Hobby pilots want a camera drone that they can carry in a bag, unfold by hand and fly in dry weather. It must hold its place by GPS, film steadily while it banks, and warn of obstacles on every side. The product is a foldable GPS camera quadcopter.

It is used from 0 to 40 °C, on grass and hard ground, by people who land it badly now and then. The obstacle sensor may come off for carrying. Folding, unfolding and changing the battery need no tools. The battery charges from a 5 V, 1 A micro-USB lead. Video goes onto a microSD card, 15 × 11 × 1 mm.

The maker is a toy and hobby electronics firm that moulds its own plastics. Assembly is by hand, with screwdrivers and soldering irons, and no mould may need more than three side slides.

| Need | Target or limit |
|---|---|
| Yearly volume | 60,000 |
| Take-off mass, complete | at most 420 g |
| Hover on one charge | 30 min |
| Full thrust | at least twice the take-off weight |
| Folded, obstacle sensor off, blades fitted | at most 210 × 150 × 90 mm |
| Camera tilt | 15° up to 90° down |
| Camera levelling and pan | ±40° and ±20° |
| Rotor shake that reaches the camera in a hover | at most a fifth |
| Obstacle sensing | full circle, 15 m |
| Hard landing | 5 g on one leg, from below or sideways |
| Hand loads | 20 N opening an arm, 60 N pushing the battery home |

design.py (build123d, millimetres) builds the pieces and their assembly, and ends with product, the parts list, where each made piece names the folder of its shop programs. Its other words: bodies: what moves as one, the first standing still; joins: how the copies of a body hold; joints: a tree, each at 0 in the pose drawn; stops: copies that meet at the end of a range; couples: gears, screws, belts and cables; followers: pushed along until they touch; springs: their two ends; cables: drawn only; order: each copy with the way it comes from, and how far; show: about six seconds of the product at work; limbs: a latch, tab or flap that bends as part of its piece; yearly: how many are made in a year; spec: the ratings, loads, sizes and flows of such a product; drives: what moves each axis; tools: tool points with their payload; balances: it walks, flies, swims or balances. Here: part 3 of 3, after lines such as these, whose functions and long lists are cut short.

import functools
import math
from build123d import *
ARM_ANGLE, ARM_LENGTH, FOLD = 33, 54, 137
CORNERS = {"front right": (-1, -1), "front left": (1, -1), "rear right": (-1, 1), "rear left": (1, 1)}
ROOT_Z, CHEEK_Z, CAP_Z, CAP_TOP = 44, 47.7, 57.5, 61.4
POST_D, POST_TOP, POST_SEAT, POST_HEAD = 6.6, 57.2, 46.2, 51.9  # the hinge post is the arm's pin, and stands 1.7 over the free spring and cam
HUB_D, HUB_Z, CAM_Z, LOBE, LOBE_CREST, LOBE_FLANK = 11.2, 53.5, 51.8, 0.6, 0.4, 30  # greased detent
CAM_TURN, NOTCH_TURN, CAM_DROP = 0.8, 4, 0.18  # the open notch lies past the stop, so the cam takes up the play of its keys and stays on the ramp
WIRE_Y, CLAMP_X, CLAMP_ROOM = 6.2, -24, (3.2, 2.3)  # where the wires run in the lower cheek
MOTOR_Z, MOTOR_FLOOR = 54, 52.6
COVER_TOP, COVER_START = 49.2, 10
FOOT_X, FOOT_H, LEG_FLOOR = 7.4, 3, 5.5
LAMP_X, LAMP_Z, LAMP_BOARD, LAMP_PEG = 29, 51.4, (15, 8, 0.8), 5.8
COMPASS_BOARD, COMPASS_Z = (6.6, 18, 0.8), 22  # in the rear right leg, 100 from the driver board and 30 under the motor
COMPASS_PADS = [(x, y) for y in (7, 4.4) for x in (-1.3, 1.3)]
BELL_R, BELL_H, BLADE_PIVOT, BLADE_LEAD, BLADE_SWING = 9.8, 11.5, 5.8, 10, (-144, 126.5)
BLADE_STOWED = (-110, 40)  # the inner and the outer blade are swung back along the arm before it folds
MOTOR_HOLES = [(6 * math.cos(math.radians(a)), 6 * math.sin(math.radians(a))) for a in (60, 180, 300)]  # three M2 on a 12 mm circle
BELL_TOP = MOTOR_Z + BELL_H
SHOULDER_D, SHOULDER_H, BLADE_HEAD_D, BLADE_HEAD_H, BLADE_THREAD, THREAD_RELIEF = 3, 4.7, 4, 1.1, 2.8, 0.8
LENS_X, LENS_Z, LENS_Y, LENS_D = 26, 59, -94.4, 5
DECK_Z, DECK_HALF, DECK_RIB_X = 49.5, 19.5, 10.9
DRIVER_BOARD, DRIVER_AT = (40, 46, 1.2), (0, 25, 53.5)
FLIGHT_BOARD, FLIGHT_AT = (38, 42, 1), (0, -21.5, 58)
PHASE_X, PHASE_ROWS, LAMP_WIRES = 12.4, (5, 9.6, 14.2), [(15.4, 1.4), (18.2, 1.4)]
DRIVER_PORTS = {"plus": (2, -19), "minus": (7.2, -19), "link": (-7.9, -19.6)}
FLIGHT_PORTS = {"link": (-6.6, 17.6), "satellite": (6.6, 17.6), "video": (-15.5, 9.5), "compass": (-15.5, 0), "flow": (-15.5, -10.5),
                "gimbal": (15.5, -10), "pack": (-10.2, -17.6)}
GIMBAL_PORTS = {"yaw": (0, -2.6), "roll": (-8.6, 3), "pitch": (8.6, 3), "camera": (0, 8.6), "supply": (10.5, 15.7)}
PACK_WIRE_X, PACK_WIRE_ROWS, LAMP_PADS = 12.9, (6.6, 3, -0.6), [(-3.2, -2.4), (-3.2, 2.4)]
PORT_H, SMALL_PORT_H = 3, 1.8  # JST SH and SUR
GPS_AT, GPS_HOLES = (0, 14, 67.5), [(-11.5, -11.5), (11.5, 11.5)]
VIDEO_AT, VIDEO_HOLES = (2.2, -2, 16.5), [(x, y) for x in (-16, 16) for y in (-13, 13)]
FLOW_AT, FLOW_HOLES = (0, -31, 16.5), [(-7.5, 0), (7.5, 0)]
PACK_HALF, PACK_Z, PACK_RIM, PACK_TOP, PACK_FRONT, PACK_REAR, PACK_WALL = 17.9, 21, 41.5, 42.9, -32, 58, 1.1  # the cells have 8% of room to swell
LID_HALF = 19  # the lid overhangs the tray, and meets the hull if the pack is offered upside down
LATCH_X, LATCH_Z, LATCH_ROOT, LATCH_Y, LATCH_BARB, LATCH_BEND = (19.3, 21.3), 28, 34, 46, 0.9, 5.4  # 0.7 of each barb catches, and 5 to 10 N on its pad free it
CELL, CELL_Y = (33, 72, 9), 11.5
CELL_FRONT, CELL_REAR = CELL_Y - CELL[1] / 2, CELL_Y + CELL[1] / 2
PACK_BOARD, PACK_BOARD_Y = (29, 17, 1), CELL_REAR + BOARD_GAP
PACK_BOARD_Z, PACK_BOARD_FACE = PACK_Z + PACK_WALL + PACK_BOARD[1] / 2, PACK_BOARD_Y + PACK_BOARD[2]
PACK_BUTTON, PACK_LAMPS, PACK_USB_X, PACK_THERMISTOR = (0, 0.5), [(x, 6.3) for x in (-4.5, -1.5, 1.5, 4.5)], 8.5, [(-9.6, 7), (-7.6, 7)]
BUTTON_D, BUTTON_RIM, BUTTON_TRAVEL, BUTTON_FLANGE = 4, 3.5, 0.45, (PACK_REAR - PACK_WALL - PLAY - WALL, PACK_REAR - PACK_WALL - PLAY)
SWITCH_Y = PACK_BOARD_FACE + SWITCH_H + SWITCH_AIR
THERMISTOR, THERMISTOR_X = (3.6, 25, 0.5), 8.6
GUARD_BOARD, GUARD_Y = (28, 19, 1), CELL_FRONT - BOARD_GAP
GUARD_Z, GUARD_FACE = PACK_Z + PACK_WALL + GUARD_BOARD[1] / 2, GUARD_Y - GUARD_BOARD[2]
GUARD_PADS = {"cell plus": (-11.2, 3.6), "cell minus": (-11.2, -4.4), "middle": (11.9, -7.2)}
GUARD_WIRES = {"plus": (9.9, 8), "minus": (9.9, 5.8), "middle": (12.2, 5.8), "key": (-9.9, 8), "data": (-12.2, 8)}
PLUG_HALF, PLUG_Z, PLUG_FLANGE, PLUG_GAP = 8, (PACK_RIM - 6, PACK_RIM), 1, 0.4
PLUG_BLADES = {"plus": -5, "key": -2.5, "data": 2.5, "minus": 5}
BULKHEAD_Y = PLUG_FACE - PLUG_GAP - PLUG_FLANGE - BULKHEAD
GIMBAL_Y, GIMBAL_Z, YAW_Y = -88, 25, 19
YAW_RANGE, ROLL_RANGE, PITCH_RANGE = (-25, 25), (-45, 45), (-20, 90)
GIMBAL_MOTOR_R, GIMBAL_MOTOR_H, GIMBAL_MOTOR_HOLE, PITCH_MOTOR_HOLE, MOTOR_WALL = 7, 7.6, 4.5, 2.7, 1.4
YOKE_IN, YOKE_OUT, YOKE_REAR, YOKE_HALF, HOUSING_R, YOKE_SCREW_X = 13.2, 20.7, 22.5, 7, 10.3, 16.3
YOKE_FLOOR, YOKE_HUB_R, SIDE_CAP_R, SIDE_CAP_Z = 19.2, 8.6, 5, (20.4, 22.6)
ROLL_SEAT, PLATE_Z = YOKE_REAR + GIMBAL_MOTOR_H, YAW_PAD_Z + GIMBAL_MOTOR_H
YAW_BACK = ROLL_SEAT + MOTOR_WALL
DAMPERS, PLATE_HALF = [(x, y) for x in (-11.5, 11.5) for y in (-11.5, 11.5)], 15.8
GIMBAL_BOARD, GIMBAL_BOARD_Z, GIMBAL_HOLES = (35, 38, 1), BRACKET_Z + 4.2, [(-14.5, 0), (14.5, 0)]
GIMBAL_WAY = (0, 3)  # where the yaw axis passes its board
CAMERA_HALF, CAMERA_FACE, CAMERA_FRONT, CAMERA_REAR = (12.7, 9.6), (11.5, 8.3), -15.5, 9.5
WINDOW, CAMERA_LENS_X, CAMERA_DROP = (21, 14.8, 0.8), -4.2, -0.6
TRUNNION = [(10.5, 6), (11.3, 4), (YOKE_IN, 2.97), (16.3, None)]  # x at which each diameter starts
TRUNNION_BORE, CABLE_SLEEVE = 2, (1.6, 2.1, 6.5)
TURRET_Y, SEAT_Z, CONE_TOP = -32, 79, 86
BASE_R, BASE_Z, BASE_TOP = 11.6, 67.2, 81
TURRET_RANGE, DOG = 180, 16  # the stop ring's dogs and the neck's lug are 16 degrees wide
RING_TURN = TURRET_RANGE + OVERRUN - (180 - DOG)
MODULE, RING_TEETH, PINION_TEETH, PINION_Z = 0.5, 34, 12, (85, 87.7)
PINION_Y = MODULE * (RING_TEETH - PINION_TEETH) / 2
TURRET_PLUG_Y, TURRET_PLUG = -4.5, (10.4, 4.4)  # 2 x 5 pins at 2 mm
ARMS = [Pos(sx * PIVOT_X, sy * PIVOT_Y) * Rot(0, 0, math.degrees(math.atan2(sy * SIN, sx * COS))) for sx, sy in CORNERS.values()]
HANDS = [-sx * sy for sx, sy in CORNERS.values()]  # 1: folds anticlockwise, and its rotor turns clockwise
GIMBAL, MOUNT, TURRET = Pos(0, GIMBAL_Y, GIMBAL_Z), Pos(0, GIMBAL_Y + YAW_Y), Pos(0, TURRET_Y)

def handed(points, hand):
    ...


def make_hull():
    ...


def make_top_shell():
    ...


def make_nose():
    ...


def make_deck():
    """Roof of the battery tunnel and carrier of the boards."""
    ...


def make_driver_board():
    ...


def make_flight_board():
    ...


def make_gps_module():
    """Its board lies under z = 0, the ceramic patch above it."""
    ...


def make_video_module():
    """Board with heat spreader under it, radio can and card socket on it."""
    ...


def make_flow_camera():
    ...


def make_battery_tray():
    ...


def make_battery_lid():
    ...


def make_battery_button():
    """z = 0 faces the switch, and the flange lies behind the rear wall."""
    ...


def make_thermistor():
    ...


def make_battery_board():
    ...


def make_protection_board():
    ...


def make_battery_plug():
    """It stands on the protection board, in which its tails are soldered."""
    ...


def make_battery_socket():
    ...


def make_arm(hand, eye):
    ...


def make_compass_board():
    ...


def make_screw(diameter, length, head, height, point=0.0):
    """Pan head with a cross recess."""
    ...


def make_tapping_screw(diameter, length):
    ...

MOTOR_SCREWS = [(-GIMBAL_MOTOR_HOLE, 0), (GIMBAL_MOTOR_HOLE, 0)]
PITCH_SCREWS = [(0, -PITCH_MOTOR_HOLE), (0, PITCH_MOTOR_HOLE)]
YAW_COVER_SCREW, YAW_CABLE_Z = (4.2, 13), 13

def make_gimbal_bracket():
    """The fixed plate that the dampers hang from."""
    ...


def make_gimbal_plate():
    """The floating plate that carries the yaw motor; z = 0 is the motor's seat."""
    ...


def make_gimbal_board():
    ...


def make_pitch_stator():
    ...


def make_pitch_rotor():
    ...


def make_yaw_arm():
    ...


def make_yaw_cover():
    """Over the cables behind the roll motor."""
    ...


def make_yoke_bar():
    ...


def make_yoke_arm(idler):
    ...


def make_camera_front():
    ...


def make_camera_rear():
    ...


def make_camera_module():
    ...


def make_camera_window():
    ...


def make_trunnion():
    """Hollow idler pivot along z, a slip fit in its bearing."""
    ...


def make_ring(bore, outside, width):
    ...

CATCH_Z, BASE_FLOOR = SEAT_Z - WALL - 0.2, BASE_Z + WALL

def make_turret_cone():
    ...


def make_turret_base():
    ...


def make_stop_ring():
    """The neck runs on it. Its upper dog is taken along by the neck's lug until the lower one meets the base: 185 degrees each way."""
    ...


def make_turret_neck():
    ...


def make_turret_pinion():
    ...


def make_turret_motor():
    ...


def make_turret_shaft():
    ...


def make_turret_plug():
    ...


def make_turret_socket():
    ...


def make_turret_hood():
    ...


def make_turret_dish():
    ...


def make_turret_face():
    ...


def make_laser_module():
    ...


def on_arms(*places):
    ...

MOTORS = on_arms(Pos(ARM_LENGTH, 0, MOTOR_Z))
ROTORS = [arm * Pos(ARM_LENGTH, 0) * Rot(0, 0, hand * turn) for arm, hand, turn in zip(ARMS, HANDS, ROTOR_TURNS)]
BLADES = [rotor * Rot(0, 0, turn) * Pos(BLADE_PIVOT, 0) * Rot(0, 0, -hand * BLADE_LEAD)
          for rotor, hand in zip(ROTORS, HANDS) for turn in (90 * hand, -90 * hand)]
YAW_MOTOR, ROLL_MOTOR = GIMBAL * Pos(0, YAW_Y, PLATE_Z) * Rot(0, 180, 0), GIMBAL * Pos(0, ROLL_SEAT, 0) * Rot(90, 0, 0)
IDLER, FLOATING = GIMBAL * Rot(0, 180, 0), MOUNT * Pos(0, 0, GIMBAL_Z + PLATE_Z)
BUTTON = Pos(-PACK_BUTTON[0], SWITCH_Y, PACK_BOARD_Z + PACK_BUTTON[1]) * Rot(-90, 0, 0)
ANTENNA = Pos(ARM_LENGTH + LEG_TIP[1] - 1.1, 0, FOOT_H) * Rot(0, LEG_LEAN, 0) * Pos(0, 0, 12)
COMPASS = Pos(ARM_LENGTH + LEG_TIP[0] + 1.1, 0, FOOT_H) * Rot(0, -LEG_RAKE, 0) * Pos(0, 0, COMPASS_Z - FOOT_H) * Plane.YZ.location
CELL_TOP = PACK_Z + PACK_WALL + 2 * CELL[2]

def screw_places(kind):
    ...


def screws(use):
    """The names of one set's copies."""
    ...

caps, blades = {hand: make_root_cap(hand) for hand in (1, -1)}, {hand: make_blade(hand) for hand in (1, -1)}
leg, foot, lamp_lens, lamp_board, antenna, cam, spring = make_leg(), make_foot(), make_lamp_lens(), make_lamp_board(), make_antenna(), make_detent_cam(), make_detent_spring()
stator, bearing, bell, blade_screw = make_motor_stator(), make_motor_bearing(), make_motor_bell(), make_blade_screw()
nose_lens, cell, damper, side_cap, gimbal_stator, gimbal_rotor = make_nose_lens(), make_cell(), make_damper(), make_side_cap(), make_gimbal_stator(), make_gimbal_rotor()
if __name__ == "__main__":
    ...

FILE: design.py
    root_screw, shell_screw, frame_screw, small_screw, case_screw = (make_tapping_screw(*size) for size in ((2, 12), (2, 6), (1.7, 5), (1.4, 4), (1.4, 6)))
    motor_screw, gimbal_screw = make_screw(2, 4, 4, 1.6), make_screw(1.4, 3, 2.5, 0.8)
    assembly = Compound(children=[
        Location() * make_hull(),  # Hull-1
        Location() * make_top_shell(),  # Top shell-1
        Location() * make_nose(),  # Nose-1
        *[Pos(s * LENS_X, LENS_Y + 2.6, LENS_Z) * Rot(90, 0, 0) * nose_lens for s in (-1, 1)],  # Nose lens
        *[arm * caps[1] for arm, hand in zip(ARMS, HANDS) if hand > 0],  # Root cap A
        *[arm * caps[-1] for arm, hand in zip(ARMS, HANDS) if hand < 0],  # Root cap B
        Location() * make_deck(),  # Deck-1
        Pos(DRIVER_AT) * make_driver_board(),  # Driver board-1
        Pos(FLIGHT_AT) * make_flight_board(),  # Flight board-1
        Pos(GPS_AT) * make_gps_module(),  # Satellite module-1
        Pos(VIDEO_AT) * make_video_module(),  # Video module-1
        Pos(FLOW_AT) * make_flow_camera(),  # Flow camera-1
        Location() * make_battery_socket(),  # Battery socket-1
        Location() * make_battery_tray(),  # Battery tray-1
        Location() * make_battery_lid(),  # Battery lid-1
        BUTTON * make_battery_button(),  # Battery button-1
        Location() * make_battery_plug(),  # Battery plug-1
        *[Pos(0, CELL_Y, PACK_Z + PACK_WALL + k * CELL[2]) * cell for k in range(2)],  # Cell
        Pos(THERMISTOR_X, CELL_REAR - 2 - THERMISTOR[1] / 2, CELL_TOP) * make_thermistor(),  # Thermistor-1
        Pos(0, PACK_BOARD_Y, PACK_BOARD_Z) * Rot(90, 180, 0) * make_battery_board(),  # Battery board-1
        Pos(0, GUARD_Y, GUARD_Z) * Rot(90, 0, 0) * make_protection_board(),  # Protection board-1
        ARMS[0] * make_arm(HANDS[0], True),  # Front right arm-1
        ARMS[1] * make_arm(HANDS[1], True),  # Front left arm-1
        ARMS[2] * make_arm(HANDS[2], False),  # Rear right arm-1
        ARMS[3] * make_arm(HANDS[3], False),  # Rear left arm-1
        *[arm * leg for arm in ARMS],  # Leg
        *[place * foot for place in on_arms(Pos(ARM_LENGTH + FOOT_X, 0))],  # Foot
        *[place * lamp_lens for place in on_arms(Pos(LAMP_X, 0, COVER_TOP))],  # Lamp lens
        *[place * lamp_board for place in on_arms(Pos(LAMP_X, 0, LAMP_Z + LAMP_BOARD[2]) * Rot(180, 0, 0))],  # Lamp board
        *[arm * ANTENNA * antenna for arm in ARMS[:2]],  # Antenna
        ARMS[2] * COMPASS * make_compass_board(),  # Compass board-1
        *[arm * Pos(0, 0, -CAM_DROP) * Rot(0, 0, hand * CAM_TURN) * cam for arm, hand in zip(ARMS, HANDS)],  # Detent cam
        *[place * spring for place in on_arms(Pos(0, 0, POST_SEAT))],  # Detent spring
        *[motor * stator for motor in MOTORS],  # Motor stator
        *[motor * Pos(0, 0, z) * bearing for motor in MOTORS for z in (0.6, 5.9)],  # Motor bearing
        *[rotor * Pos(0, 0, MOTOR_Z) * bell for rotor in ROTORS],  # Motor bell
        *[place * blades[1] for k, place in enumerate(BLADES) if HANDS[k // 2] < 0],  # Blade A
        *[place * blades[-1] for k, place in enumerate(BLADES) if HANDS[k // 2] > 0],  # Blade B
        *[place * Pos(0, 0, BELL_TOP) * blade_screw for place in BLADES],  # Blade screw
        MOUNT * make_gimbal_bracket(),  # Gimbal bracket-1
        FLOATING * make_gimbal_plate(),  # Gimbal plate-1
        *[FLOATING * Pos(x, y, MOTOR_WALL) * damper for x, y in DAMPERS],  # Damper
        MOUNT * Pos(0, -GIMBAL_WAY[1], GIMBAL_BOARD_Z) * make_gimbal_board(),  # Gimbal board-1
        *[motor * gimbal_stator for motor in (YAW_MOTOR, ROLL_MOTOR)],  # Gimbal stator
        *[motor * gimbal_rotor for motor in (YAW_MOTOR, ROLL_MOTOR)],  # Gimbal rotor
        GIMBAL * make_yaw_arm(),  # Yaw arm-1
        GIMBAL * make_yaw_cover(),  # Yaw cover-1
        GIMBAL * make_yoke_bar(),  # Yoke bar-1
        GIMBAL * make_yoke_arm(False),  # Yoke motor arm-1
        IDLER * make_yoke_arm(True),  # Yoke idler arm-1
        *[side * side_cap for side in (GIMBAL, IDLER)],  # Side cap
        GIMBAL * make_pitch_stator(),  # Pitch stator-1
        GIMBAL * make_pitch_rotor(),  # Pitch rotor-1
        IDLER * Rot(0, 90, 0) * Pos(0, 0, YOKE_IN) * make_ring(4.6, 7, 3),  # Idler outer ring-1
        IDLER * Rot(0, 90, 0) * Pos(0, 0, YOKE_IN) * make_ring(3, 4.3, 3),  # Idler inner ring-1
        IDLER * Rot(0, 90, 0) * make_trunnion(),  # Trunnion-1
        IDLER * Rot(0, 90, 0) * Pos(0, 0, TRUNNION[0][0] - 0.4) * make_ring(*CABLE_SLEEVE),  # Cable sleeve-1
        GIMBAL * make_camera_front(),  # Camera front-1
        GIMBAL * make_camera_rear(),  # Camera rear-1
        GIMBAL * make_camera_module(),  # Camera module-1
        GIMBAL * Pos(0, CAMERA_FRONT + WINDOW[2], CAMERA_DROP) * Rot(90, 0, 0) * make_camera_window(),  # Camera window-1
        TURRET * make_turret_cone(),  # Turret cone-1
        TURRET * make_turret_base(),  # Turret base-1
        TURRET * make_stop_ring(),  # Stop ring-1
        TURRET * make_turret_neck(),  # Turret neck-1
        TURRET * Pos(0, PINION_Y) * make_turret_motor(),  # Turret motor-1
        TURRET * Pos(0, PINION_Y) * make_turret_shaft(),  # Turret motor shaft-1
        TURRET * Pos(0, PINION_Y) * make_turret_pinion(),  # Turret pinion-1
        TURRET * Pos(0, TURRET_PLUG_Y) * make_turret_plug(),  # Turret plug-1
        TURRET * Pos(0, TURRET_PLUG_Y) * make_turret_socket(),  # Turret socket-1
        TURRET * make_turret_dish(),  # Turret dish-1
        TURRET * make_turret_hood(),  # Turret hood-1
        TURRET * make_turret_face(),  # Turret face-1
        TURRET * make_laser_module(),  # Laser module-1
        *[place * root_screw for place in screw_places("Root screw")],  # Root screw
        *[place * shell_screw for place in screw_places("Shell screw")],  # Shell screw
        *[place * motor_screw for place in screw_places("Motor screw")],  # Motor screw
        *[place * frame_screw for place in screw_places("Frame screw")],  # Frame screw
        *[place * small_screw for place in screw_places("Small screw")],  # Small screw

        *[place * case_screw for place in screw_places("Case screw")],  # Case screw
        *[place * gimbal_screw for place in screw_places("Gimbal screw")],  # Gimbal screw
    ])


# ================================================================ product
def spot(frame, x=0, y=0, z=0):
    return [round(v, 2) for v in (frame * Pos(x, y, z)).position]


def made(name, material, finish, **more):
    return {name: {"folder": name.lower().replace(" ", "_"), "material": material, "finish": finish, **more}}


def bought(name, what, material, finish, grams, **more):
    return {name: {"bought": what, "material": material, "finish": finish, "grams": grams, **more}}


def tapped(diameter, pitch, ends, male=False):
    return [{"male": male, "d": diameter, "pitch": pitch, "from": start, "to": end} for start, end in ends]


def all_four(joint, value):
    return {f"{corner} {joint}": value for corner in CORNERS}


def put(copies, way=None, travel=0):
    return {"put": [copies] if isinstance(copies, str) else copies, **({"from": way, "travel": travel} if way else {})}


UP, DOWN, FORE, AFT, LEFT, RIGHT = [0, 0, 1], [0, 0, -1], [0, -1, 0], [0, 1, 0], [1, 0, 0], [-1, 0, 0]
SILVER, BLACK = "#8f9397 paint", "#1f2022 plastic"
MOTOR = "brushless outrunner motor 1503, 2500 KV, 7.4 V, 6.3 A peak, 9 slots 12 poles"
GIMBAL_MOTOR = "hollow-shaft brushless gimbal motor 1103, 7.4 V, 0.4 A, with bearings and Hall angle sensors"
PITCH_MOTOR = "brushless gimbal motor 1103 with flatted hub, 7.4 V, 0.4 A, with bearings and Hall angle sensors"
TURRET_MOTOR = "6 mm planetary gear motor 136:1, 3 V, 0.15 A, with encoder and knurled D shaft"
ARM_NAMES = [f"{corner.capitalize()} arm-1" for corner in CORNERS]
BLADE_NAMES = [f"Blade {'AB'[hand > 0]}-{2 * HANDS[:k].count(hand) + n}" for k, hand in enumerate(HANDS) for n in (1, 2)]
CAP_NAMES = [f"Root cap {'AB'[hand < 0]}-{HANDS[:k].count(hand) + 1}" for k, hand in enumerate(HANDS)]

pieces = {
    **made("Hull", "ABS", SILVER), **made("Top shell", "ABS", SILVER), **made("Nose", "ABS", SILVER), **made("Nose lens", "PC", "#3a3d42 plastic"),
    **made("Root cap A", "PC-ABS", SILVER), **made("Root cap B", "PC-ABS", SILVER), **made("Deck", "ABS", BLACK),
    **made("Front right arm", "PC-ABS", SILVER), **made("Front left arm", "PC-ABS", SILVER),
    **made("Rear right arm", "PC-ABS", SILVER), **made("Rear left arm", "PC-ABS", SILVER),
    **made("Leg", "PC-ABS", SILVER), **made("Foot", "silicone", "#85888c rubber"), **made("Lamp lens", "PC", "clear"),
    **made("Detent cam", "acetal (POM)", BLACK), **made("Detent spring", "spring steel", "blackened steel"),
    **made("Blade A", "PA6-GF30", "#6c6d6f plastic"), **made("Blade B", "PA6-GF30", "#6c6d6f plastic"),
    **made("Blade screw", "bolt steel 23MnB4", "nickel", threads=tapped(2, 0.4, [([0, 0, -0.4], [0, 0, -BLADE_THREAD])], True)),
    **made("Driver board", "FR4", "black"), **made("Flight board", "FR4", "black"), **made("Gimbal board", "FR4", "black"),
    **made("Battery board", "FR4", "green"), **made("Lamp board", "FR4", "white"), **made("Compass board", "FR4", "green"),
    **made("Protection board", "FR4", "green"), **made("Battery button", "ABS", BLACK),
    **made("Battery tray", "PC-ABS V0", "#8f9397 plastic"), **made("Battery lid", "PC-ABS V0", "#8f9397 plastic"),
    **made("Gimbal bracket", "PA6-GF30", BLACK), **made("Gimbal plate", "PA6-GF30", BLACK), **made("Damper", "silicone", "black rubber"),
    **made("Yaw arm", "PC-ABS", BLACK), **made("Yaw cover", "PC-ABS", BLACK), **made("Yoke bar", "PC-ABS", BLACK),
    **made("Yoke motor arm", "PC-ABS", BLACK), **made("Yoke idler arm", "PC-ABS", BLACK),
    **made("Side cap", "PC-ABS", BLACK), **made("Camera front", "ABS", BLACK), **made("Camera rear", "ABS", BLACK),
    **made("Camera window", "PC", "clear"), **made("Trunnion", "brass C360", "brass"),
    **made("Turret cone", "ABS", SILVER), **made("Turret base", "ABS", BLACK), **made("Turret neck", "PA6", "#9a9da1 plastic"),
    **made("Turret pinion", "acetal (POM)", "white plastic"), **made("Stop ring", "acetal (POM)", "white plastic"),
    **made("Turret dish", "ABS", BLACK), **made("Turret hood", "ABS", BLACK), **made("Turret face", "ABS", BLACK),
    **bought("Motor stator", MOTOR, "copper", "copper", 5, threads=tapped(2, 0.4, [([x, y, 0], [x, y, 2.8]) for x, y in MOTOR_HOLES])),
    **bought("Motor bearing", MOTOR, "steel", "steel", 0.2),
    **bought("Motor bell", MOTOR, "aluminium", "aluminium", 4.6,
             threads=tapped(2, 0.4, [([0, s * BLADE_PIVOT, BELL_H - THREAD_RELIEF], [0, s * BLADE_PIVOT, BELL_H - 2.9]) for s in (-1, 1)])),
    **bought("Gimbal stator", GIMBAL_MOTOR, "aluminium", "black", 2.2, threads=tapped(1.4, 0.3, [([x, y, 0], [x, y, 2.2]) for x, y in MOTOR_SCREWS])),
    **bought("Gimbal rotor", GIMBAL_MOTOR, "aluminium", "black", 1.8,
             threads=tapped(1.4, 0.3, [([x, y, GIMBAL_MOTOR_H], [x, y, 5.4]) for x, y in MOTOR_SCREWS])),
    **bought("Pitch stator", PITCH_MOTOR, "aluminium", "black", 2.2, threads=tapped(1.4, 0.3, [([YOKE_FLOOR, y, z], [17, y, z]) for y, z in PITCH_SCREWS])),
    **bought("Pitch rotor", PITCH_MOTOR, "aluminium", "black", 1.6),
    **bought("Turret motor", TURRET_MOTOR, "steel", "steel", 1.3), **bought("Turret motor shaft", TURRET_MOTOR, "steel", "steel", 0.1),
    **bought("Cell", "lithium polymer pouch cell 903372, 3.7 V, 2500 mAh, 15 C", "aluminium", "aluminium", 42),
    **bought("Thermistor", "film NTC thermistor 10k, B 3435, 25 x 3.6 x 0.5, with leads", "PET", "#c98a2b plastic", 0.1),
    **bought("Battery plug", "blade battery connector, 4 ways, 30 A, female, with solder tails", "PBT-GF30", BLACK, 1.2),
    **bought("Battery socket", "blade battery connector, 4 ways, 30 A, male", "PBT-GF30", BLACK, 1.4),
    **bought("Turret plug", "pin header 2 x 5, 2 mm pitch, panel mount, 1 A", "PBT-GF30", BLACK, 0.5),
    **bought("Turret socket", "socket strip 2 x 5, 2 mm pitch, 1 A", "PBT-GF30", BLACK, 0.4),
    **bought("Satellite module", "GPS module with 18 mm patch antenna, 5 V, 0.2 W", "FR4", "#c9a27a plastic", 9),
    **bought("Video module", "video encoder and 2.4 / 5 GHz radio module with USB camera input, microSD socket and heat spreader, 5 V, 2 W", "aluminium", "aluminium", 9),
    **bought("Flow camera", "optical flow camera module, 5 V, 0.2 W", "FR4", BLACK, 1.2),
    **bought("Camera module", "USB 2.0 camera module 1/3.2 inch, 1080p MJPEG, 110 degree f/2 lens, with I2C inertial sensor, 5 V, 0.5 W", "glass", "#b4b6b8 plastic", 3.5),
    **bought("Laser module", "laser ranging module, 20 m, class 1, 3.3 V, 0.3 W", "PC", "#2c2d31 plastic", 4),
    **bought("Cable sleeve", "silicone sleeving 1.6 x 2.1, cut to 6.5", "silicone", "black rubber", 0.01),
    **bought("Antenna", "2.4 / 5 GHz strip antenna 26 x 3 with coaxial lead", "FR4", "black", 0.5),
    **bought("Gimbal screw", "precision pan head screw M1.4 x 3, JIS B1111, with locking patch", "steel", "blackened steel",
             0.06, threads=tapped(1.4, 0.3, [([0, 0, 0], [0, 0, -3])], True)),
    "Idler outer ring": {"bought": "BEARING 683"}, "Idler inner ring": {"bought": "BEARING 683"},
    "Root screw": {"bought": "TAPPING 2x12"}, "Shell screw": {"bought": "TAPPING 2x6"}, "Frame screw": {"bought": "TAPPING 1.7x5"},
    "Small screw": {"bought": "TAPPING 1.4x4"}, "Case screw": {"bought": "TAPPING 1.4x6"}, "Motor screw": {"bought": "ISO7045 M2x4"},
}

bodies = {
    "frame": ["Hull-1"],
    "yaw arm": ["Yaw arm-1", "Yaw cover-1", "Gimbal rotor-1", "Gimbal stator-2", *screws("yaw rotor"), *screws("roll stator"), *screws("yaw cover")],
    "yoke": ["Yoke bar-1", "Yoke motor arm-1", "Yoke idler arm-1", "Side cap-1", "Side cap-2", "Gimbal rotor-2", "Pitch stator-1",
             "Idler outer ring-1", *screws("roll rotor"), *screws("pitch stator"), *screws("yoke")],
    "camera": ["Camera front-1", "Camera rear-1", "Camera module-1", "Camera window-1", "Pitch rotor-1",
               "Trunnion-1", "Cable sleeve-1", "Idler inner ring-1", *screws("camera")],
    "turret head": ["Turret neck-1", "Turret dish-1", "Turret hood-1", "Turret face-1", "Laser module-1", *screws("head")],
    "turret pinion": ["Turret pinion-1", "Turret motor shaft-1"],
    "stop ring": ["Stop ring-1"],
    "battery": ["Battery tray-1", "Battery lid-1", "Battery plug-1", "Battery board-1", "Protection board-1", "Cell-1", "Cell-2", "Thermistor-1"],
    "button": ["Battery button-1"],
}
joins = [
    ["Nose lens-1", "Nose-1", "glue"], ["Nose lens-2", "Nose-1", "glue"], ["Battery socket-1", "Deck-1", "glue"],
    ["Turret socket-1", "Flight board-1", "solder"], ["Battery plug-1", "Protection board-1", "solder"],
    ["Battery lid-1", "Battery tray-1", "weld"],
    ["Cell-1", "Battery tray-1", "glue"], ["Cell-2", "Cell-1", "glue"], ["Thermistor-1", "Cell-2", "glue"],
    ["Side cap-1", "Yoke motor arm-1", "glue"], ["Side cap-2", "Yoke idler arm-1", "glue"], ["Camera window-1", "Camera front-1", "glue"],
    ["Idler outer ring-1", "Yoke idler arm-1", "glue"], ["Cable sleeve-1", "Trunnion-1", "press"],
    ["Turret pinion-1", "Turret motor shaft-1", "press"], ["Turret motor-1", "Turret base-1", "glue"], ["Turret plug-1", "Turret base-1", "glue"],
    ["Turret face-1", "Turret hood-1", "glue"], ["Laser module-1", "Turret dish-1", "glue"],
    ["Turret cone-1", "Top shell-1", "snap"],  # the turret unplugs when its ribbed pads are pinched
    *([f"Damper-{n}", plate, "snap"] for n in range(1, 5) for plate in ("Gimbal bracket-1", "Gimbal plate-1")),
]
joints = [
    {"name": "gimbal yaw", "type": "hinge", "on": "frame", "moves": "yaw arm", "at": spot(YAW_MOTOR, z=4), "axis": UP, "range": YAW_RANGE},
    {"name": "gimbal roll", "type": "hinge", "on": "yaw arm", "moves": "yoke", "at": spot(ROLL_MOTOR, z=4), "axis": AFT, "range": ROLL_RANGE},
    {"name": "gimbal pitch", "type": "hinge", "on": "yoke", "moves": "camera", "at": spot(GIMBAL), "axis": LEFT, "range": PITCH_RANGE},
    {"name": "turret", "type": "hinge", "on": "frame", "moves": "turret head", "at": spot(TURRET, z=CONE_TOP), "axis": UP, "range": [-TURRET_RANGE, TURRET_RANGE]},
    {"name": "stop ring", "type": "hinge", "on": "frame", "moves": "stop ring", "at": spot(TURRET, z=BASE_TOP), "axis": UP, "range": [-RING_TURN, RING_TURN]},
    {"name": "turret pinion", "type": "hinge", "on": "frame", "moves": "turret pinion", "at": spot(TURRET, 0, PINION_Y, PINION_Z[0]), "axis": UP},
    {"name": "battery", "type": "slide", "on": "frame", "moves": "battery", "at": [0, 0, PACK_Z + 10], "axis": AFT, "range": [0, 83],
     "comes_out": True, "after": {"left latch": LATCH_BEND, "right latch": LATCH_BEND}},
    {"name": "button", "type": "slide", "on": "battery", "moves": "button", "at": spot(BUTTON, z=PACK_REAR - PACK_WALL / 2 - SWITCH_Y),
     "axis": FORE, "range": [0, BUTTON_TRAVEL], "holds_by": "hand"},
]
drives = [
    # gimbal: 12 mN m per ampere, 0.25 A rated and 0.4 A at stall
    {"joint": "gimbal yaw", "by": ["Gimbal stator-1", "Gimbal rotor-1"], "rated": 0.003, "peak": 0.005, "speed": 120},
    {"joint": "gimbal roll", "by": ["Gimbal stator-2", "Gimbal rotor-2"], "rated": 0.003, "peak": 0.005, "speed": 120},
    {"joint": "gimbal pitch", "by": ["Pitch stator-1", "Pitch rotor-1"], "rated": 0.003, "peak": 0.005, "speed": 120},
    # at each start the head turns gently to its hard stop, and the encoder counts from there
    {"joint": "turret", "by": ["Turret motor-1", "Turret motor shaft-1"], "rated": 0.008, "peak": 0.025, "speed": 360},
]
limbs = [{"name": name, "of": "Battery tray-1",
          "box": [[min(s * LID_HALF, s * 23), LATCH_ROOT + 1, LATCH_Z - 1], [max(s * LID_HALF, s * 23), PACK_REAR + 1, PACK_RIM + 0.1]],
          "at": [s * sum(LATCH_X) / 2, LATCH_ROOT + 1, PACK_RIM], "axis": [0, 0, s], "range": [0, LATCH_BEND]}
          for name, s in (("left latch", 1), ("right latch", -1))]
stops = [{"joint": "stop ring", "at": side * RING_TURN, "between": ["Stop ring-1", "Turret base-1"]} for side in (-1, 1)]
followers, springs, arm_steps = [{"joint": "stop ring", "between": ["Stop ring-1", "Turret neck-1"], "pushed": True}], [], []
for k, (corner, arm, hand, shell) in enumerate(zip(CORNERS, ARMS, HANDS, ARM_NAMES)):
    n, three, in_leg = k + 1, slice(3 * k, 3 * k + 3), (["Antenna-1"], ["Antenna-2"], ["Compass board-1"], [])[k]
    motor = [f"Motor stator-{n}", f"Motor bearing-{2 * n - 1}", f"Motor bearing-{2 * n}"]
    bodies[f"{corner} arm"] = [shell, f"Leg-{n}", f"Foot-{n}", f"Lamp lens-{n}", f"Lamp board-{n}",
                               *in_leg, *motor, *screws("motor")[three], *screws("leg")[three]]
    bodies[f"{corner} rotor"] = [f"Motor bell-{n}", f"Blade screw-{2 * n - 1}", f"Blade screw-{2 * n}"]
    bodies[f"{corner} cam"] = [f"Detent cam-{n}"]
    joins += [*([f"Blade screw-{2 * n - b}", f"Motor bell-{n}", "glue"] for b in (1, 0)),
              *([screw, f"Motor stator-{n}", "glue"] for screw in screws("motor")[three])]
    joins += [[f"Foot-{n}", f"Leg-{n}", "snap"], *([name, f"Leg-{n}", "glue"] for name in (f"Lamp lens-{n}", f"Lamp board-{n}", *in_leg))]
    joints += [
        {"name": f"{corner} fold", "type": "hinge", "on": "frame", "moves": f"{corner} arm", "at": spot(arm, z=HUB_Z + 2),
         "axis": [0, 0, hand], "range": [0, FOLD], "holds_by": [f"Detent cam-{n}", shell],
         "lifted": True, "after": {f"{corner} blade 1": BLADE_STOWED[0]}},
        {"name": f"{corner} cam", "type": "slide", "on": "frame", "moves": f"{corner} cam", "at": spot(arm, z=CAM_Z + 1),
         "axis": UP, "range": [CAM_DROP - LOBE - 0.1, CAM_DROP]},
        {"name": f"{corner} rotor", "type": "hinge", "on": f"{corner} arm", "moves": f"{corner} rotor", "at": spot(MOTORS[k], z=5), "axis": [0, 0, -hand]},
    ]
    for b in (0, 1):
        bodies[f"{corner} blade {b + 1}"] = [BLADE_NAMES[2 * k + b]]
        joints.append({"name": f"{corner} blade {b + 1}", "type": "hinge", "on": f"{corner} rotor", "moves": f"{corner} blade {b + 1}",
                       "at": spot(BLADES[2 * k + b], z=BELL_TOP + 2.5), "axis": [0, 0, -hand], "range": BLADE_SWING})
    # 3.8 mN m per ampere, 18,500 rpm unloaded. A hover takes 7,300 rpm and 2.6 A.
    # and it switches off a rotor whose back EMF is lost
    drives.append({"joint": f"{corner} rotor", "by": [f"Motor stator-{n}", f"Motor bell-{n}"], "rated": 0.015, "peak": 0.024, "speed": 111000})
    stops += [{"joint": f"{corner} fold", "at": angle, "between": [shell, "Hull-1"]} for angle in (0, FOLD)]
    followers.append({"joint": f"{corner} cam", "between": [f"Detent cam-{n}", shell], "toward": 1})
    springs.append({"copy": f"Detent spring-{n}", "from": ["frame", spot(arm, z=POST_SEAT)], "to": [f"{corner} cam", spot(arm, z=CAM_Z - CAM_DROP)]})
    arm_steps += [
        {"group": f"{corner} leg", "steps": [put(f"Leg-{n}"), put(f"Foot-{n}", DOWN, 7),
                                             put([f"Lamp lens-{n}", *in_leg], UP, 40), put(f"Lamp board-{n}", UP, 6)]},
        {"group": f"{corner} arm", "steps": [put(shell), put([*motor, f"Motor bell-{n}"], UP, 12), put(screws("motor")[three], DOWN, 14),
                                             put(f"@{corner} leg", DOWN, 12), put(screws("leg")[three], DOWN, 55)]},
    ]

order = [
    put("Hull-1"),
    {"group": "nose", "steps": [put("Nose-1"), put(["Nose lens-1", "Nose lens-2"], FORE, 10)]}, put("@nose", FORE, 25), put(screws("nose"), AFT, 8),
    *arm_steps,
    put([f"Detent spring-{n}" for n in range(1, 5)], UP, 16), put([f"Detent cam-{n}" for n in range(1, 5)], UP, 12),
    *(put(f"@{corner} arm", UP, 20) for corner in CORNERS), put(CAP_NAMES, UP, 18), put(screws("root") + screws("post"), DOWN, 16),
    put(["Video module-1", "Flow camera-1"], UP, 50), put(screws("video") + screws("flow"), UP, 50),
    {"group": "deck", "steps": [put("Deck-1"), put("Battery socket-1", DOWN, 10)]}, put("@deck", UP, 32), put(screws("deck"), UP, 18),
    {"group": "flight board", "steps": [put("Flight board-1"), put("Turret socket-1", UP, 6)]},
    put("Driver board-1", UP, 12), put("@flight board", UP, 10), put(screws("driver") + screws("flight"), UP, 14),
    {"group": "mount", "steps": [put("Gimbal plate-1"), put([f"Damper-{n}" for n in range(1, 5)], UP, 6), put("Gimbal bracket-1", UP, 6)]},
    put("@mount", UP, 14), put(screws("bracket"), UP, 8),
    {"group": "idler", "steps": [put("Yoke idler arm-1"), put(["Idler outer ring-1", "Idler inner ring-1"], LEFT, 6)]},
    {"group": "trunnion", "steps": [put("Trunnion-1"), put("Cable sleeve-1", RIGHT, 8)]},
    {"group": "camera", "steps": [put("Camera front-1"), put("Camera window-1", FORE, 4), put(["Pitch stator-1", "Pitch rotor-1"], AFT, 14),
                                  put("@trunnion", AFT, 14), put("Camera module-1", AFT, 22), put("Camera rear-1", AFT, 14),
                                  put(screws("camera"), AFT, 12)]},
    {"group": "gimbal", "steps": [
        put("Yaw arm-1"), put(["Gimbal stator-1", "Gimbal rotor-1"], UP, 6), put(screws("yaw rotor"), DOWN, 6),
        put(["Gimbal stator-2", "Gimbal rotor-2"], FORE, 22), put(screws("roll stator"), AFT, 6),
        put("Yaw cover-1", AFT, 6), put(screws("yaw cover"), AFT, 10), put("Yoke bar-1", FORE, 16), put(screws("roll rotor"), FORE, 12),
        put("Yoke motor arm-1", LEFT, 10), put(screws("yoke")[1], AFT, 8),
        put("@camera", RIGHT, 42), put(screws("pitch stator"), LEFT, 6), put("@idler", RIGHT, 10), put(screws("yoke")[0], AFT, 8),
        put("Side cap-1", LEFT, 5), put("Side cap-2", RIGHT, 5)]},
    put("@gimbal", DOWN, 45), put(screws("yaw stator"), UP, 14), put("Gimbal board-1", UP, 6), put(screws("gimbal board"), UP, 6),
    {"group": "top", "steps": [put("Top shell-1"), put("Satellite module-1", DOWN, 16), put(screws("gps"), DOWN, 14)]},
    put("@top", UP, 20), put(screws("shell"), DOWN, 48),
    put(BLADE_NAMES, UP, 8), put([f"Blade screw-{n}" for n in range(1, 9)], UP, 10),
    {"group": "turret base", "steps": [put("Turret base-1"), put("Turret plug-1", UP, 25),
                                       put(["Turret motor-1", "Turret motor shaft-1"], UP, 24), put("Turret pinion-1", UP, 5), put("Stop ring-1", UP, 10)]},
    {"group": "turret", "steps": [put("Turret cone-1"), put("Turret neck-1", DOWN, 18), put("Turret dish-1", UP, 4),
                                  put("Laser module-1", UP, 6), put("Turret hood-1", UP, 22), put(screws("head"), DOWN, 22),
                                  put("Turret face-1", FORE, 6), put("@turret base", DOWN, 14), put(screws("turret"), DOWN, 18)]},
    put("@turret", UP, 24),
    {"group": "protection", "steps": [put("Protection board-1"), put("Battery plug-1", FORE, 4)]},
    {"group": "battery", "steps": [put("Battery tray-1"), {"put": ["Battery button-1"], "path": [[0, -3, 0], [0, 0, 14]]}, put("Battery board-1", UP, 22),
                                   put("Cell-1", UP, 22), put("Cell-2", UP, 14), put("Thermistor-1", UP, 4), put("@protection", UP, 22),
                                   put("Battery lid-1", UP, 16)]},
    put("@battery", AFT, 95),
]


def way(body, frame, *corners):
    """Corners of a cable's way, on one body."""
    return [(body, (frame * Pos(corner)).position) for corner in corners]


def cable(diameter, colour, *ways, bend=5):
    """Straight legs from corner to corner, joined by bends of so many diameters, or as wide as the legs allow."""
    names, corners = zip(*(corner for stretch in ways for corner in stretch))
    legs = [end - start for start, end in zip(corners, corners[1:])]
    turns = [0, *(math.tan(math.radians(come.get_angle(go)) / 2) for come, go in zip(legs, legs[1:])), 0]
    widest = [0.98 * leg.length / max(turns[k] + turns[k + 1], 0.01) for k, leg in enumerate(legs)]
    stop = lambda k, leg, reach: [names[k], [round(v, 2) for v in corners[k] + leg.normalized() * reach], [round(v, 3) for v in leg.normalized()]]
    through = [stop(0, legs[0], 0)]
    for k in range(1, len(legs)):
        reach = turns[k] * min(bend * diameter, widest[k - 1], widest[k])
        through += [stop(k, legs[k - 1], -reach), stop(k, legs[k], reach)] if reach > 0.1 else [stop(k, legs[k], 0)]
    return {"d": diameter, "finish": f"{colour} rubber", "through": [*through, stop(len(legs), legs[-1], 0)]}


def on_frame(*corners):
    return way("frame", Location(), *corners)


def along_pack(colour, name, side, row):
    """A wire from the protection board, along the upper edge of the cells, to a pad of the rear board."""
    x, y, z = GUARD[name]
    ahead, behind, high = y - 1.7 - 0.5 * (z < GUARD_Z + 7), PACK_BOARD_FACE + 3.5, PACK_RIM - 0.8
    groove, tail, pad = side * (14.5 + 0.6 * row), side * (13.6 + 0.6 * row), (side * PACK_WIRE_X, PACK_BOARD_Z + PACK_WIRE_ROWS[row])
    return cable(0.5, colour, way("battery", Location(), (x, y, z), (x, ahead, z), (groove, ahead, high), (groove, CELL_REAR - 2, high), (tail, CELL_REAR + 2, high),
                                  (tail, behind, high), (pad[0], behind, pad[1]), (pad[0], PACK_BOARD_FACE, pad[1])))


def arch_over(at, top):
    """From a plug up to the height at which its cable runs."""
    return [at, (*at[:2], top)]


DRIVER_TOP, FLIGHT_TOP, GIMBAL_TOP = DRIVER_AT[2] + DRIVER_BOARD[2], FLIGHT_AT[2] + FLIGHT_BOARD[2], GIMBAL_BOARD_Z + GIMBAL_BOARD[2]
DRIVER = {name: (x, y + DRIVER_AT[1], DRIVER_TOP + (PORT_H if name == "link" else 0.9)) for name, (x, y) in DRIVER_PORTS.items()}
FLIGHT = {name: (x, y + FLIGHT_AT[1], FLIGHT_TOP + PORT_H) for name, (x, y) in FLIGHT_PORTS.items()}
SOCKETS = {name: (x, y + YAW_Y - GIMBAL_WAY[1], GIMBAL_TOP - GIMBAL_Z + (SMALL_PORT_H if name == "camera" else PORT_H))
           for name, (x, y) in GIMBAL_PORTS.items()}  # from the gimbal's origin
FLIGHT_ARCH, GIMBAL_ARCH, SIDE_WAY, BELLY_WAY, TRAY_WAY, WALL_WAY = FLIGHT_TOP + 6.2, GIMBAL_TOP + 6 - GIMBAL_Z, 20.9, VIDEO_AT[2] + 2.1, ROOT_Z + 2.2, 22.8
GUARD = {name: (x, GUARD_FACE, GUARD_Z + y) for name, (x, y) in {**GUARD_PADS, **{f"{name} lead": at for name, at in GUARD_WIRES.items()}}.items()}
VIDEO_CAN = (VIDEO_AT[0] - 14, VIDEO_AT[0] + 2)
PACK_LEADS = [("red", "plus", 1, 0), ("black", "minus", 1, 1), ("white", "middle", 1, 2), ("white", "key", -1, 0), ("white", "data", -1, 1)]  # colour, pad, side, row

# The cables are. Wires, with their outside diameters: battery leads 16 AWG in thin-wall ETFE, 1.8; motor phases 24 AWG in FEP, 0.9;
#   lamps and the pack's thin leads 30 AWG, 0.5; looms 32 AWG, 0.4 a wire, and the camera's 36 AWG, 0.3
# Rails:
#   7.4 V, 6 A in a hover and 27 A at most: two cells, protection board, blade plug and socket, two leads to the driver board;
#     from there 1.8 A through a 3 A fuse and the link cable to the flight board, 1.3 A on to the gimbal board, and 0.07 A through a 0.2 A PTC to the lamps
#   5 V, 2 A: converter on the flight board, for video module, camera, satellite module and flow camera; 4 V, 0.15 A: regulator on the driver board, for its four controllers
#   3.3 V, 0.06 A: regulator on the flight board, for processor, inertial sensor, barometer and compass
#   3.3 V, 2 A: a converter of its own on the flight board, for laser module and turret motor, which takes 0.45 A when it stalls
#   3.3 V, 2 A: converter on the gimbal board, for its controller, the Hall sensors and the camera's inertial sensor
#   5 V, 1 A: micro-USB into the battery board's charger, which reaches the cells by two fused leads and watches them with the thermistor on the upper one
# Drivers and inputs:
#   each rotor motor (6.3 A): a bridge of 35 A transistors on the driver board, three wires through its arm; each lamp: the driver board's switch, two wires;
#     these wires and the battery leads are soldered on lands on the board's top
#   each gimbal motor (0.4 A) and its Hall sensors: a 1.3 A driver on the gimbal board, a loom of seven through the hollow shafts
#   camera: a loom of eight through both hollow shafts and the trunnion; four are USB and go on to the video module, four bring its inertial sensor to the gimbal board
#   antennas: coaxial leads to the video module; compass: a loom of four through the rear right arm to the flight board,
#     in a five-way JST SH plug with one way empty, which the four-way 5 V sockets refuse
#   turret motor (0.15 A), its encoder and the laser module: a 1.8 A bridge, inputs and an I2C bus of their own on the flight board, through the turret's plug
#   satellite module, flow camera and video module: a plug each on the flight board
#   the pack's button: the key line switches the flight board on, and that the gimbal board; without its signal the bridges stay off, and pulling the pack cuts all power
cables = [
    # battery: the cells' tabs pass round the partition's ends
    *(cable(0.3, "grey", way("battery", Location(), (side * 15.7, CELL_FRONT, z), (side * 15.7, GUARD_FACE - 1.2, z),
                             (GUARD[name][0], GUARD_FACE - 1.2, GUARD[name][2]), GUARD[name]))
      for name, side, z in (("cell minus", -1, 26.6), ("middle", 1, 26.6), ("middle", 1, 33), ("cell plus", -1, 35.6))),
    # the charger's negative lead starts behind the protection transistors
    *(along_pack(colour, f"{name} lead", side, row) for colour, name, side, row in PACK_LEADS),
    *(cable(0.3, "grey", way("battery", Location(), (-x, CELL_REAR - 2, CELL_TOP + 0.25), (-x, PACK_BOARD_Y - 1, CELL_TOP + 0.25),
                             (-x, PACK_BOARD_Y - 1, PACK_BOARD_Z + z), (-x, PACK_BOARD_Y, PACK_BOARD_Z + z))) for x, z in PACK_THERMISTOR),
    *(cable(1.8, colour, on_frame((PLUG_BLADES[pole], BULKHEAD_Y - 3.5, PLUG_Z[1] - 1.2), (PLUG_BLADES[pole], BULKHEAD_Y - 3.5, DRIVER[pole][2]), DRIVER[pole]), bend=4)
      for pole, colour in (("plus", "red"), ("minus", "black"))),
    cable(0.8, "white", on_frame((0, BULKHEAD_Y - 4, PLUG_Z[1] - 1.2), (0, BULKHEAD_Y - 4, DECK_Z + 2.5), (-4, -45.6, 57), (-6, -45.6, FLIGHT_ARCH),
                                 *arch_over(FLIGHT["pack"], FLIGHT_ARCH)[::-1]), bend=3.2),  # key and data
    # flat cables between the boards
    cable(0.8, "grey", on_frame(*arch_over(FLIGHT["link"], FLIGHT_ARCH), *arch_over(DRIVER["link"], FLIGHT_ARCH)[::-1])),
    cable(0.8, "grey", on_frame(*arch_over(FLIGHT["satellite"], FLIGHT_ARCH),
                                *((x, y, FLIGHT_ARCH) for x, y in ((17, 2), (17, 40), (3, 40), (3, GPS_AT[1] + 7.5))))),  # a loop lets the top shell lift 60 mm
    *(cable(0.7, "grey", on_frame(*arch_over(FLIGHT[name], FLIGHT_ARCH), (-SIDE_WAY, FLIGHT[name][1], FLIGHT_ARCH),
                                  (-SIDE_WAY, y, BELLY_WAY), (x, y, BELLY_WAY)))
      for name, x, y in (("video", VIDEO_CAN[0], VIDEO_AT[1] - 4), ("flow", -3, FLOW_AT[1] - 6))),
    cable(0.8, "grey", on_frame(*arch_over(FLIGHT["gimbal"], FLIGHT_ARCH), (10, -46, GIMBAL_TOP + 1.5), (10, -54, GIMBAL_TOP + 1.5))),
    # the camera's USB wires leave its loom under the gimbal board
    cable(0.7, "black", on_frame((0, GIMBAL_Y + YAW_Y + 1, GIMBAL_BOARD_Z - 0.8), (-7, -50, GIMBAL_BOARD_Z - 0.8), (-12.4, -45.3, 56), (-12.6, -45.3, 47.3),
                                 (-16.5, -39.8, 47.3), (-16.5, -39.8, 20), (-16.5, -18.5, 20), (-9, VIDEO_AT[1] - 9, 19))),
    # turret; the laser's looms hang in a loop that takes up the head's half turn each way
    *(cable(0.6, colour, way("frame", TURRET, (0, PINION_Y - 3, z), (0, TURRET_PLUG_Y + y, z), (0, TURRET_PLUG_Y + y, BASE_FLOOR + 0.8)))
      for y, z, colour in ((-1.6, 76.2, "red"), (1.6, 71.6, "black"))),
    cable(0.7, "grey", way("frame", TURRET, (0, PINION_Y - 3, 74), (0, -1, 74), (1.8, TURRET_PLUG_Y, 73.4), (1.8, TURRET_PLUG_Y, BASE_FLOOR + 0.8))),  # the encoder's loom
    *(cable(0.6, colour, way("turret head", TURRET, (s * 0.4, -2, 97), (s * 0.4, 0.5, 97), (s * 0.4, 0.3, 85)),
            way("frame", TURRET, (s * 7, 0, 81), (s * 6, -5, 76), (s * 3, TURRET_PLUG_Y, 73), (s * 3, TURRET_PLUG_Y, BASE_FLOOR + 0.8)))
      for s, colour in ((-1, "red"), (1, "black"))),
]
# The gimbal's looms are bought with their plugs. On the bench their bare ends are threaded down the hollow shafts and soldered to motors and camera,
# so the gimbal is tested, fitted and changed as one unit with its plugs on.
for x, diameter, colour in ((-0.5, 0.9, "black"), (0.5, 1, "grey")):  # the yaw motor's three phases, and its four sensor wires
    cables.append(cable(diameter, colour, way("frame", GIMBAL * Pos(x, 0), *arch_over(SOCKETS["yaw"], GIMBAL_ARCH + 0.8), (0, YAW_Y - 24, GIMBAL_ARCH - 2.8),
                                              (0, YAW_Y - 24, 33.2), (0, YAW_Y - 11.2, 33.2), (0, YAW_Y - 11.2, 26.9), (0, YAW_Y - GIMBAL_MOTOR_R, 26.9)), bend=3.2))
for name, angle, diameter, colour in (("pitch", -30, 1.2, "black"), ("camera", 90, 1, "grey"), ("roll", 210, 1.2, "black")):
    x, y = 0.7 * math.cos(math.radians(angle)), 0.7 * math.sin(math.radians(angle))
    crown = (SOCKETS[name][0], SOCKETS[name][1] + 3 * (name == "camera"), GIMBAL_ARCH + 0.8)
    ways = [way("frame", GIMBAL, SOCKETS[name], crown, (x, YAW_Y + y, crown[2]), (x, YAW_Y + y, PLATE_Z))]
    if name == "roll":
        ways += [way("yaw arm", GIMBAL, (x, YAW_Y + y, 11.2), (x, ROLL_SEAT - 1.1, 11.2), (x, ROLL_SEAT - 1.1, GIMBAL_MOTOR_R))]
    else:
        side = 18.2 if name == "pitch" else -18.5
        ways += [way("yaw arm", GIMBAL, (x, YAW_Y + y, YAW_CABLE_Z + y), (x, YAW_BACK + 3.2 + y, YAW_CABLE_Z + y), (x, YAW_BACK + 3.2 + y, -y), (x, ROLL_SEAT, -y)),
                 way("yoke", GIMBAL, (x, YOKE_REAR, -y), (x, 15.3, -y), (side, 15.3, 0), (side, GIMBAL_MOTOR_R if name == "pitch" else 0, 0)),
                 way("camera", GIMBAL, (CAMERA_LENS_X - 4.8, 0, 0)) if name == "camera" else []]
    cables.append(cable(diameter, colour, *ways, bend=3.2))
# each arm's wires drop beside the hub on the side that it folds to, so that folding slackens them, and run in the hollow lower cheek
for (corner, (sx, sy)), arm, hand in zip(CORNERS.items(), ARMS, HANDS):
    outer, root = (lambda *corners, body=body: way(body, arm, *handed(corners, hand)) for body in (f"{corner} arm", "frame"))
    inside = lambda *corners: on_frame(*((sx * x, y, z) for x, y, z in corners))
    from_leg = lambda start: (outer(*arch_over(start, 50.1), (42, 0, 50.1), (35.5, 6.2, 50.3), (28, 6.6, 55.3), (23, 6.6, 55.3), (10.8, 7, 51.7)),
                              root((3, 7, TRAY_WAY + 0.95), (CLAMP_X - 2, 7, TRAY_WAY + 0.95), (CLAMP_X - 7, 8.3, TRAY_WAY)))
    for k, row in zip((-1, 0, 1), PHASE_ROWS[::-1]):
        y, hole = WIRE_Y + 0.92 * k, DRIVER_AT[1] + sy * row
        climb = [(WALL_WAY, 1.1 * k - 39.3, 55.8 - k), (WALL_WAY, hole - 7, 55.8 - k)] if sy < 0 else [(WALL_WAY - 0.4, 39.3 - 1.1 * k, 56.4)]
        cables.append(cable(0.9, "black", outer((ARM_LENGTH - 8.3, k, MOTOR_Z + 1.2), (35, k, MOTOR_Z + 1.2), (24, y, 54.2), (10.8, y, 50.6)),
                            root((3, y, TRAY_WAY), (CLAMP_X - 3, y, TRAY_WAY)),
                            inside(*climb, (PHASE_X, hole, DRIVER_TOP + 4), (PHASE_X, hole, DRIVER_TOP))))
    for k, ((pad_x, pad_y), (x, across), colour) in enumerate(zip(LAMP_PADS, LAMP_WIRES, ("red", "black"))):
        y, hole, start = WIRE_Y - 0.9 + 0.6 * (hand * pad_y < 0), DRIVER_AT[1] + sy * across, (LAMP_X + pad_x, -hand * pad_y, LAMP_Z + LAMP_BOARD[2])
        climb = [(21.6, -41 + 0.7 * k, 57.6 + 0.6 * k), (21.6, 14, 59.4 + 0.6 * k)] if sy < 0 else [(21.6, 40.6 - 0.7 * k, 58.2), (20.8, 33, 59.4 + 0.6 * k)]
        cables.append(cable(0.5, colour, outer(*arch_over(start, 55.2), (19.5, y - 0.8, 55), (10.8, y, 51.6)),
                            root((3, y, TRAY_WAY + 0.9), (CLAMP_X - 3, y, TRAY_WAY + 0.9)),
                            inside(*climb, (x, hole, 59.4 + 0.6 * k), (x, hole, DRIVER_TOP))))
    if sy < 0:
        aerial = tuple((ANTENNA * Pos(-0.55, 0, 26)).position)
        cables.append(cable(0.8, "grey", *from_leg(aerial), inside((WALL_WAY - 0.2, -36.4, TRAY_WAY), (WALL_WAY - 0.2, VIDEO_AT[1] - 8.2, TRAY_WAY),
                                                                   (21.6, VIDEO_AT[1] - 8.2, BELLY_WAY), (sx * VIDEO_CAN[sx > 0], VIDEO_AT[1] - 8.2, BELLY_WAY))))
    elif sx < 0:
        compass = tuple((COMPASS * Pos(0, COMPASS_PADS[0][1], COMPASS_BOARD[2] + 0.5)).position)
        cables.append(cable(1, "grey", *from_leg(compass), inside((WALL_WAY - 0.4, 36.4, TRAY_WAY + 0.4), (WALL_WAY - 0.4, 28, 53.2), (WALL_WAY - 0.4, -15, 53.2)),
                            on_frame((-20.3, FLIGHT["compass"][1], 57), (-22.6, FLIGHT["compass"][1], FLIGHT_ARCH), *arch_over(FLIGHT["compass"], FLIGHT_ARCH)[::-1])))

product = {
    "name": "Folding GPS camera quadcopter",
    "yearly": 60000,
    "balances": True,
    "pieces": pieces, "bodies": bodies, "joins": joins, "joints": joints, "drives": drives, "stops": stops,
    "followers": followers, "springs": springs, "limbs": limbs,
    "couples": [{"follows": "turret pinion", "drive": "turret", "ratio": RING_TEETH / PINION_TEETH, "between": ["Turret pinion-1", "Turret neck-1"]}],
    "cables": cables,
    "order": order,
    "tools": [{"on": "Camera front-1", "at": spot(GIMBAL, CAMERA_LENS_X, CAMERA_FRONT, CAMERA_DROP), "payload_kg": 0}],  # it carries nothing but its camera
    "show": [
        {"move": {**all_four("rotor", 720), "turret": 180, "gimbal yaw": 25, "gimbal pitch": 30}, "seconds": 1.3, "steady": True},
        {"move": {**all_four("rotor", 1440), "turret": 0, "gimbal yaw": -25, "gimbal pitch": 90}, "seconds": 1.3, "steady": True},
        {"move": {**all_four("rotor", 2160), "turret": -180, "gimbal yaw": 0, "gimbal pitch": 0, "gimbal roll": 30}, "seconds": 1.3, "steady": True},
        {"move": {**all_four("blade 1", BLADE_STOWED[0]), **all_four("blade 2", BLADE_STOWED[1]), "turret": 0, "gimbal roll": 0}, "seconds": 0.7},
        # the front arms fold first and open last
        *({"move": {f"{end} {side} fold": angle for side in ("left", "right")}, "seconds": 0.6}
          for end, angle in (("front", FOLD), ("rear", FOLD), ("rear", 0), ("front", 0))),
        {"move": {**all_four("blade 1", 0), **all_four("blade 2", 0)}, "seconds": 0.4},
    ],
    "spec": {"grams": 370, "volts": 7.4, "watts": 46, "run_hours": 0.4, "loads": [
        {"on": "Motor bell-2", "newtons": 2.4, "way": UP},  # full thrust
        # the loads below last only a moment
        {"on": "Rear left arm-1", "newtons": 18, "way": UP, "at": spot(ARMS[3], ARM_LENGTH + FOOT_X, 0, MOTOR_FLOOR)},  # a landing of 5 g on one leg
        {"on": "Leg-1", "newtons": 18, "way": AFT, "at": spot(ARMS[0], ARM_LENGTH + FOOT_X, 0, LEG_FLOOR)},  # the same, caught sideways
        {"joint": "front left fold", "newtons": 20},  # a hand opens an arm against its stop
        {"on": "Battery tray-1", "newtons": 60, "way": FORE, "at": [0, PACK_REAR, PACK_Z + 4]},  # a thumb pushes the pack home
    ]},
}
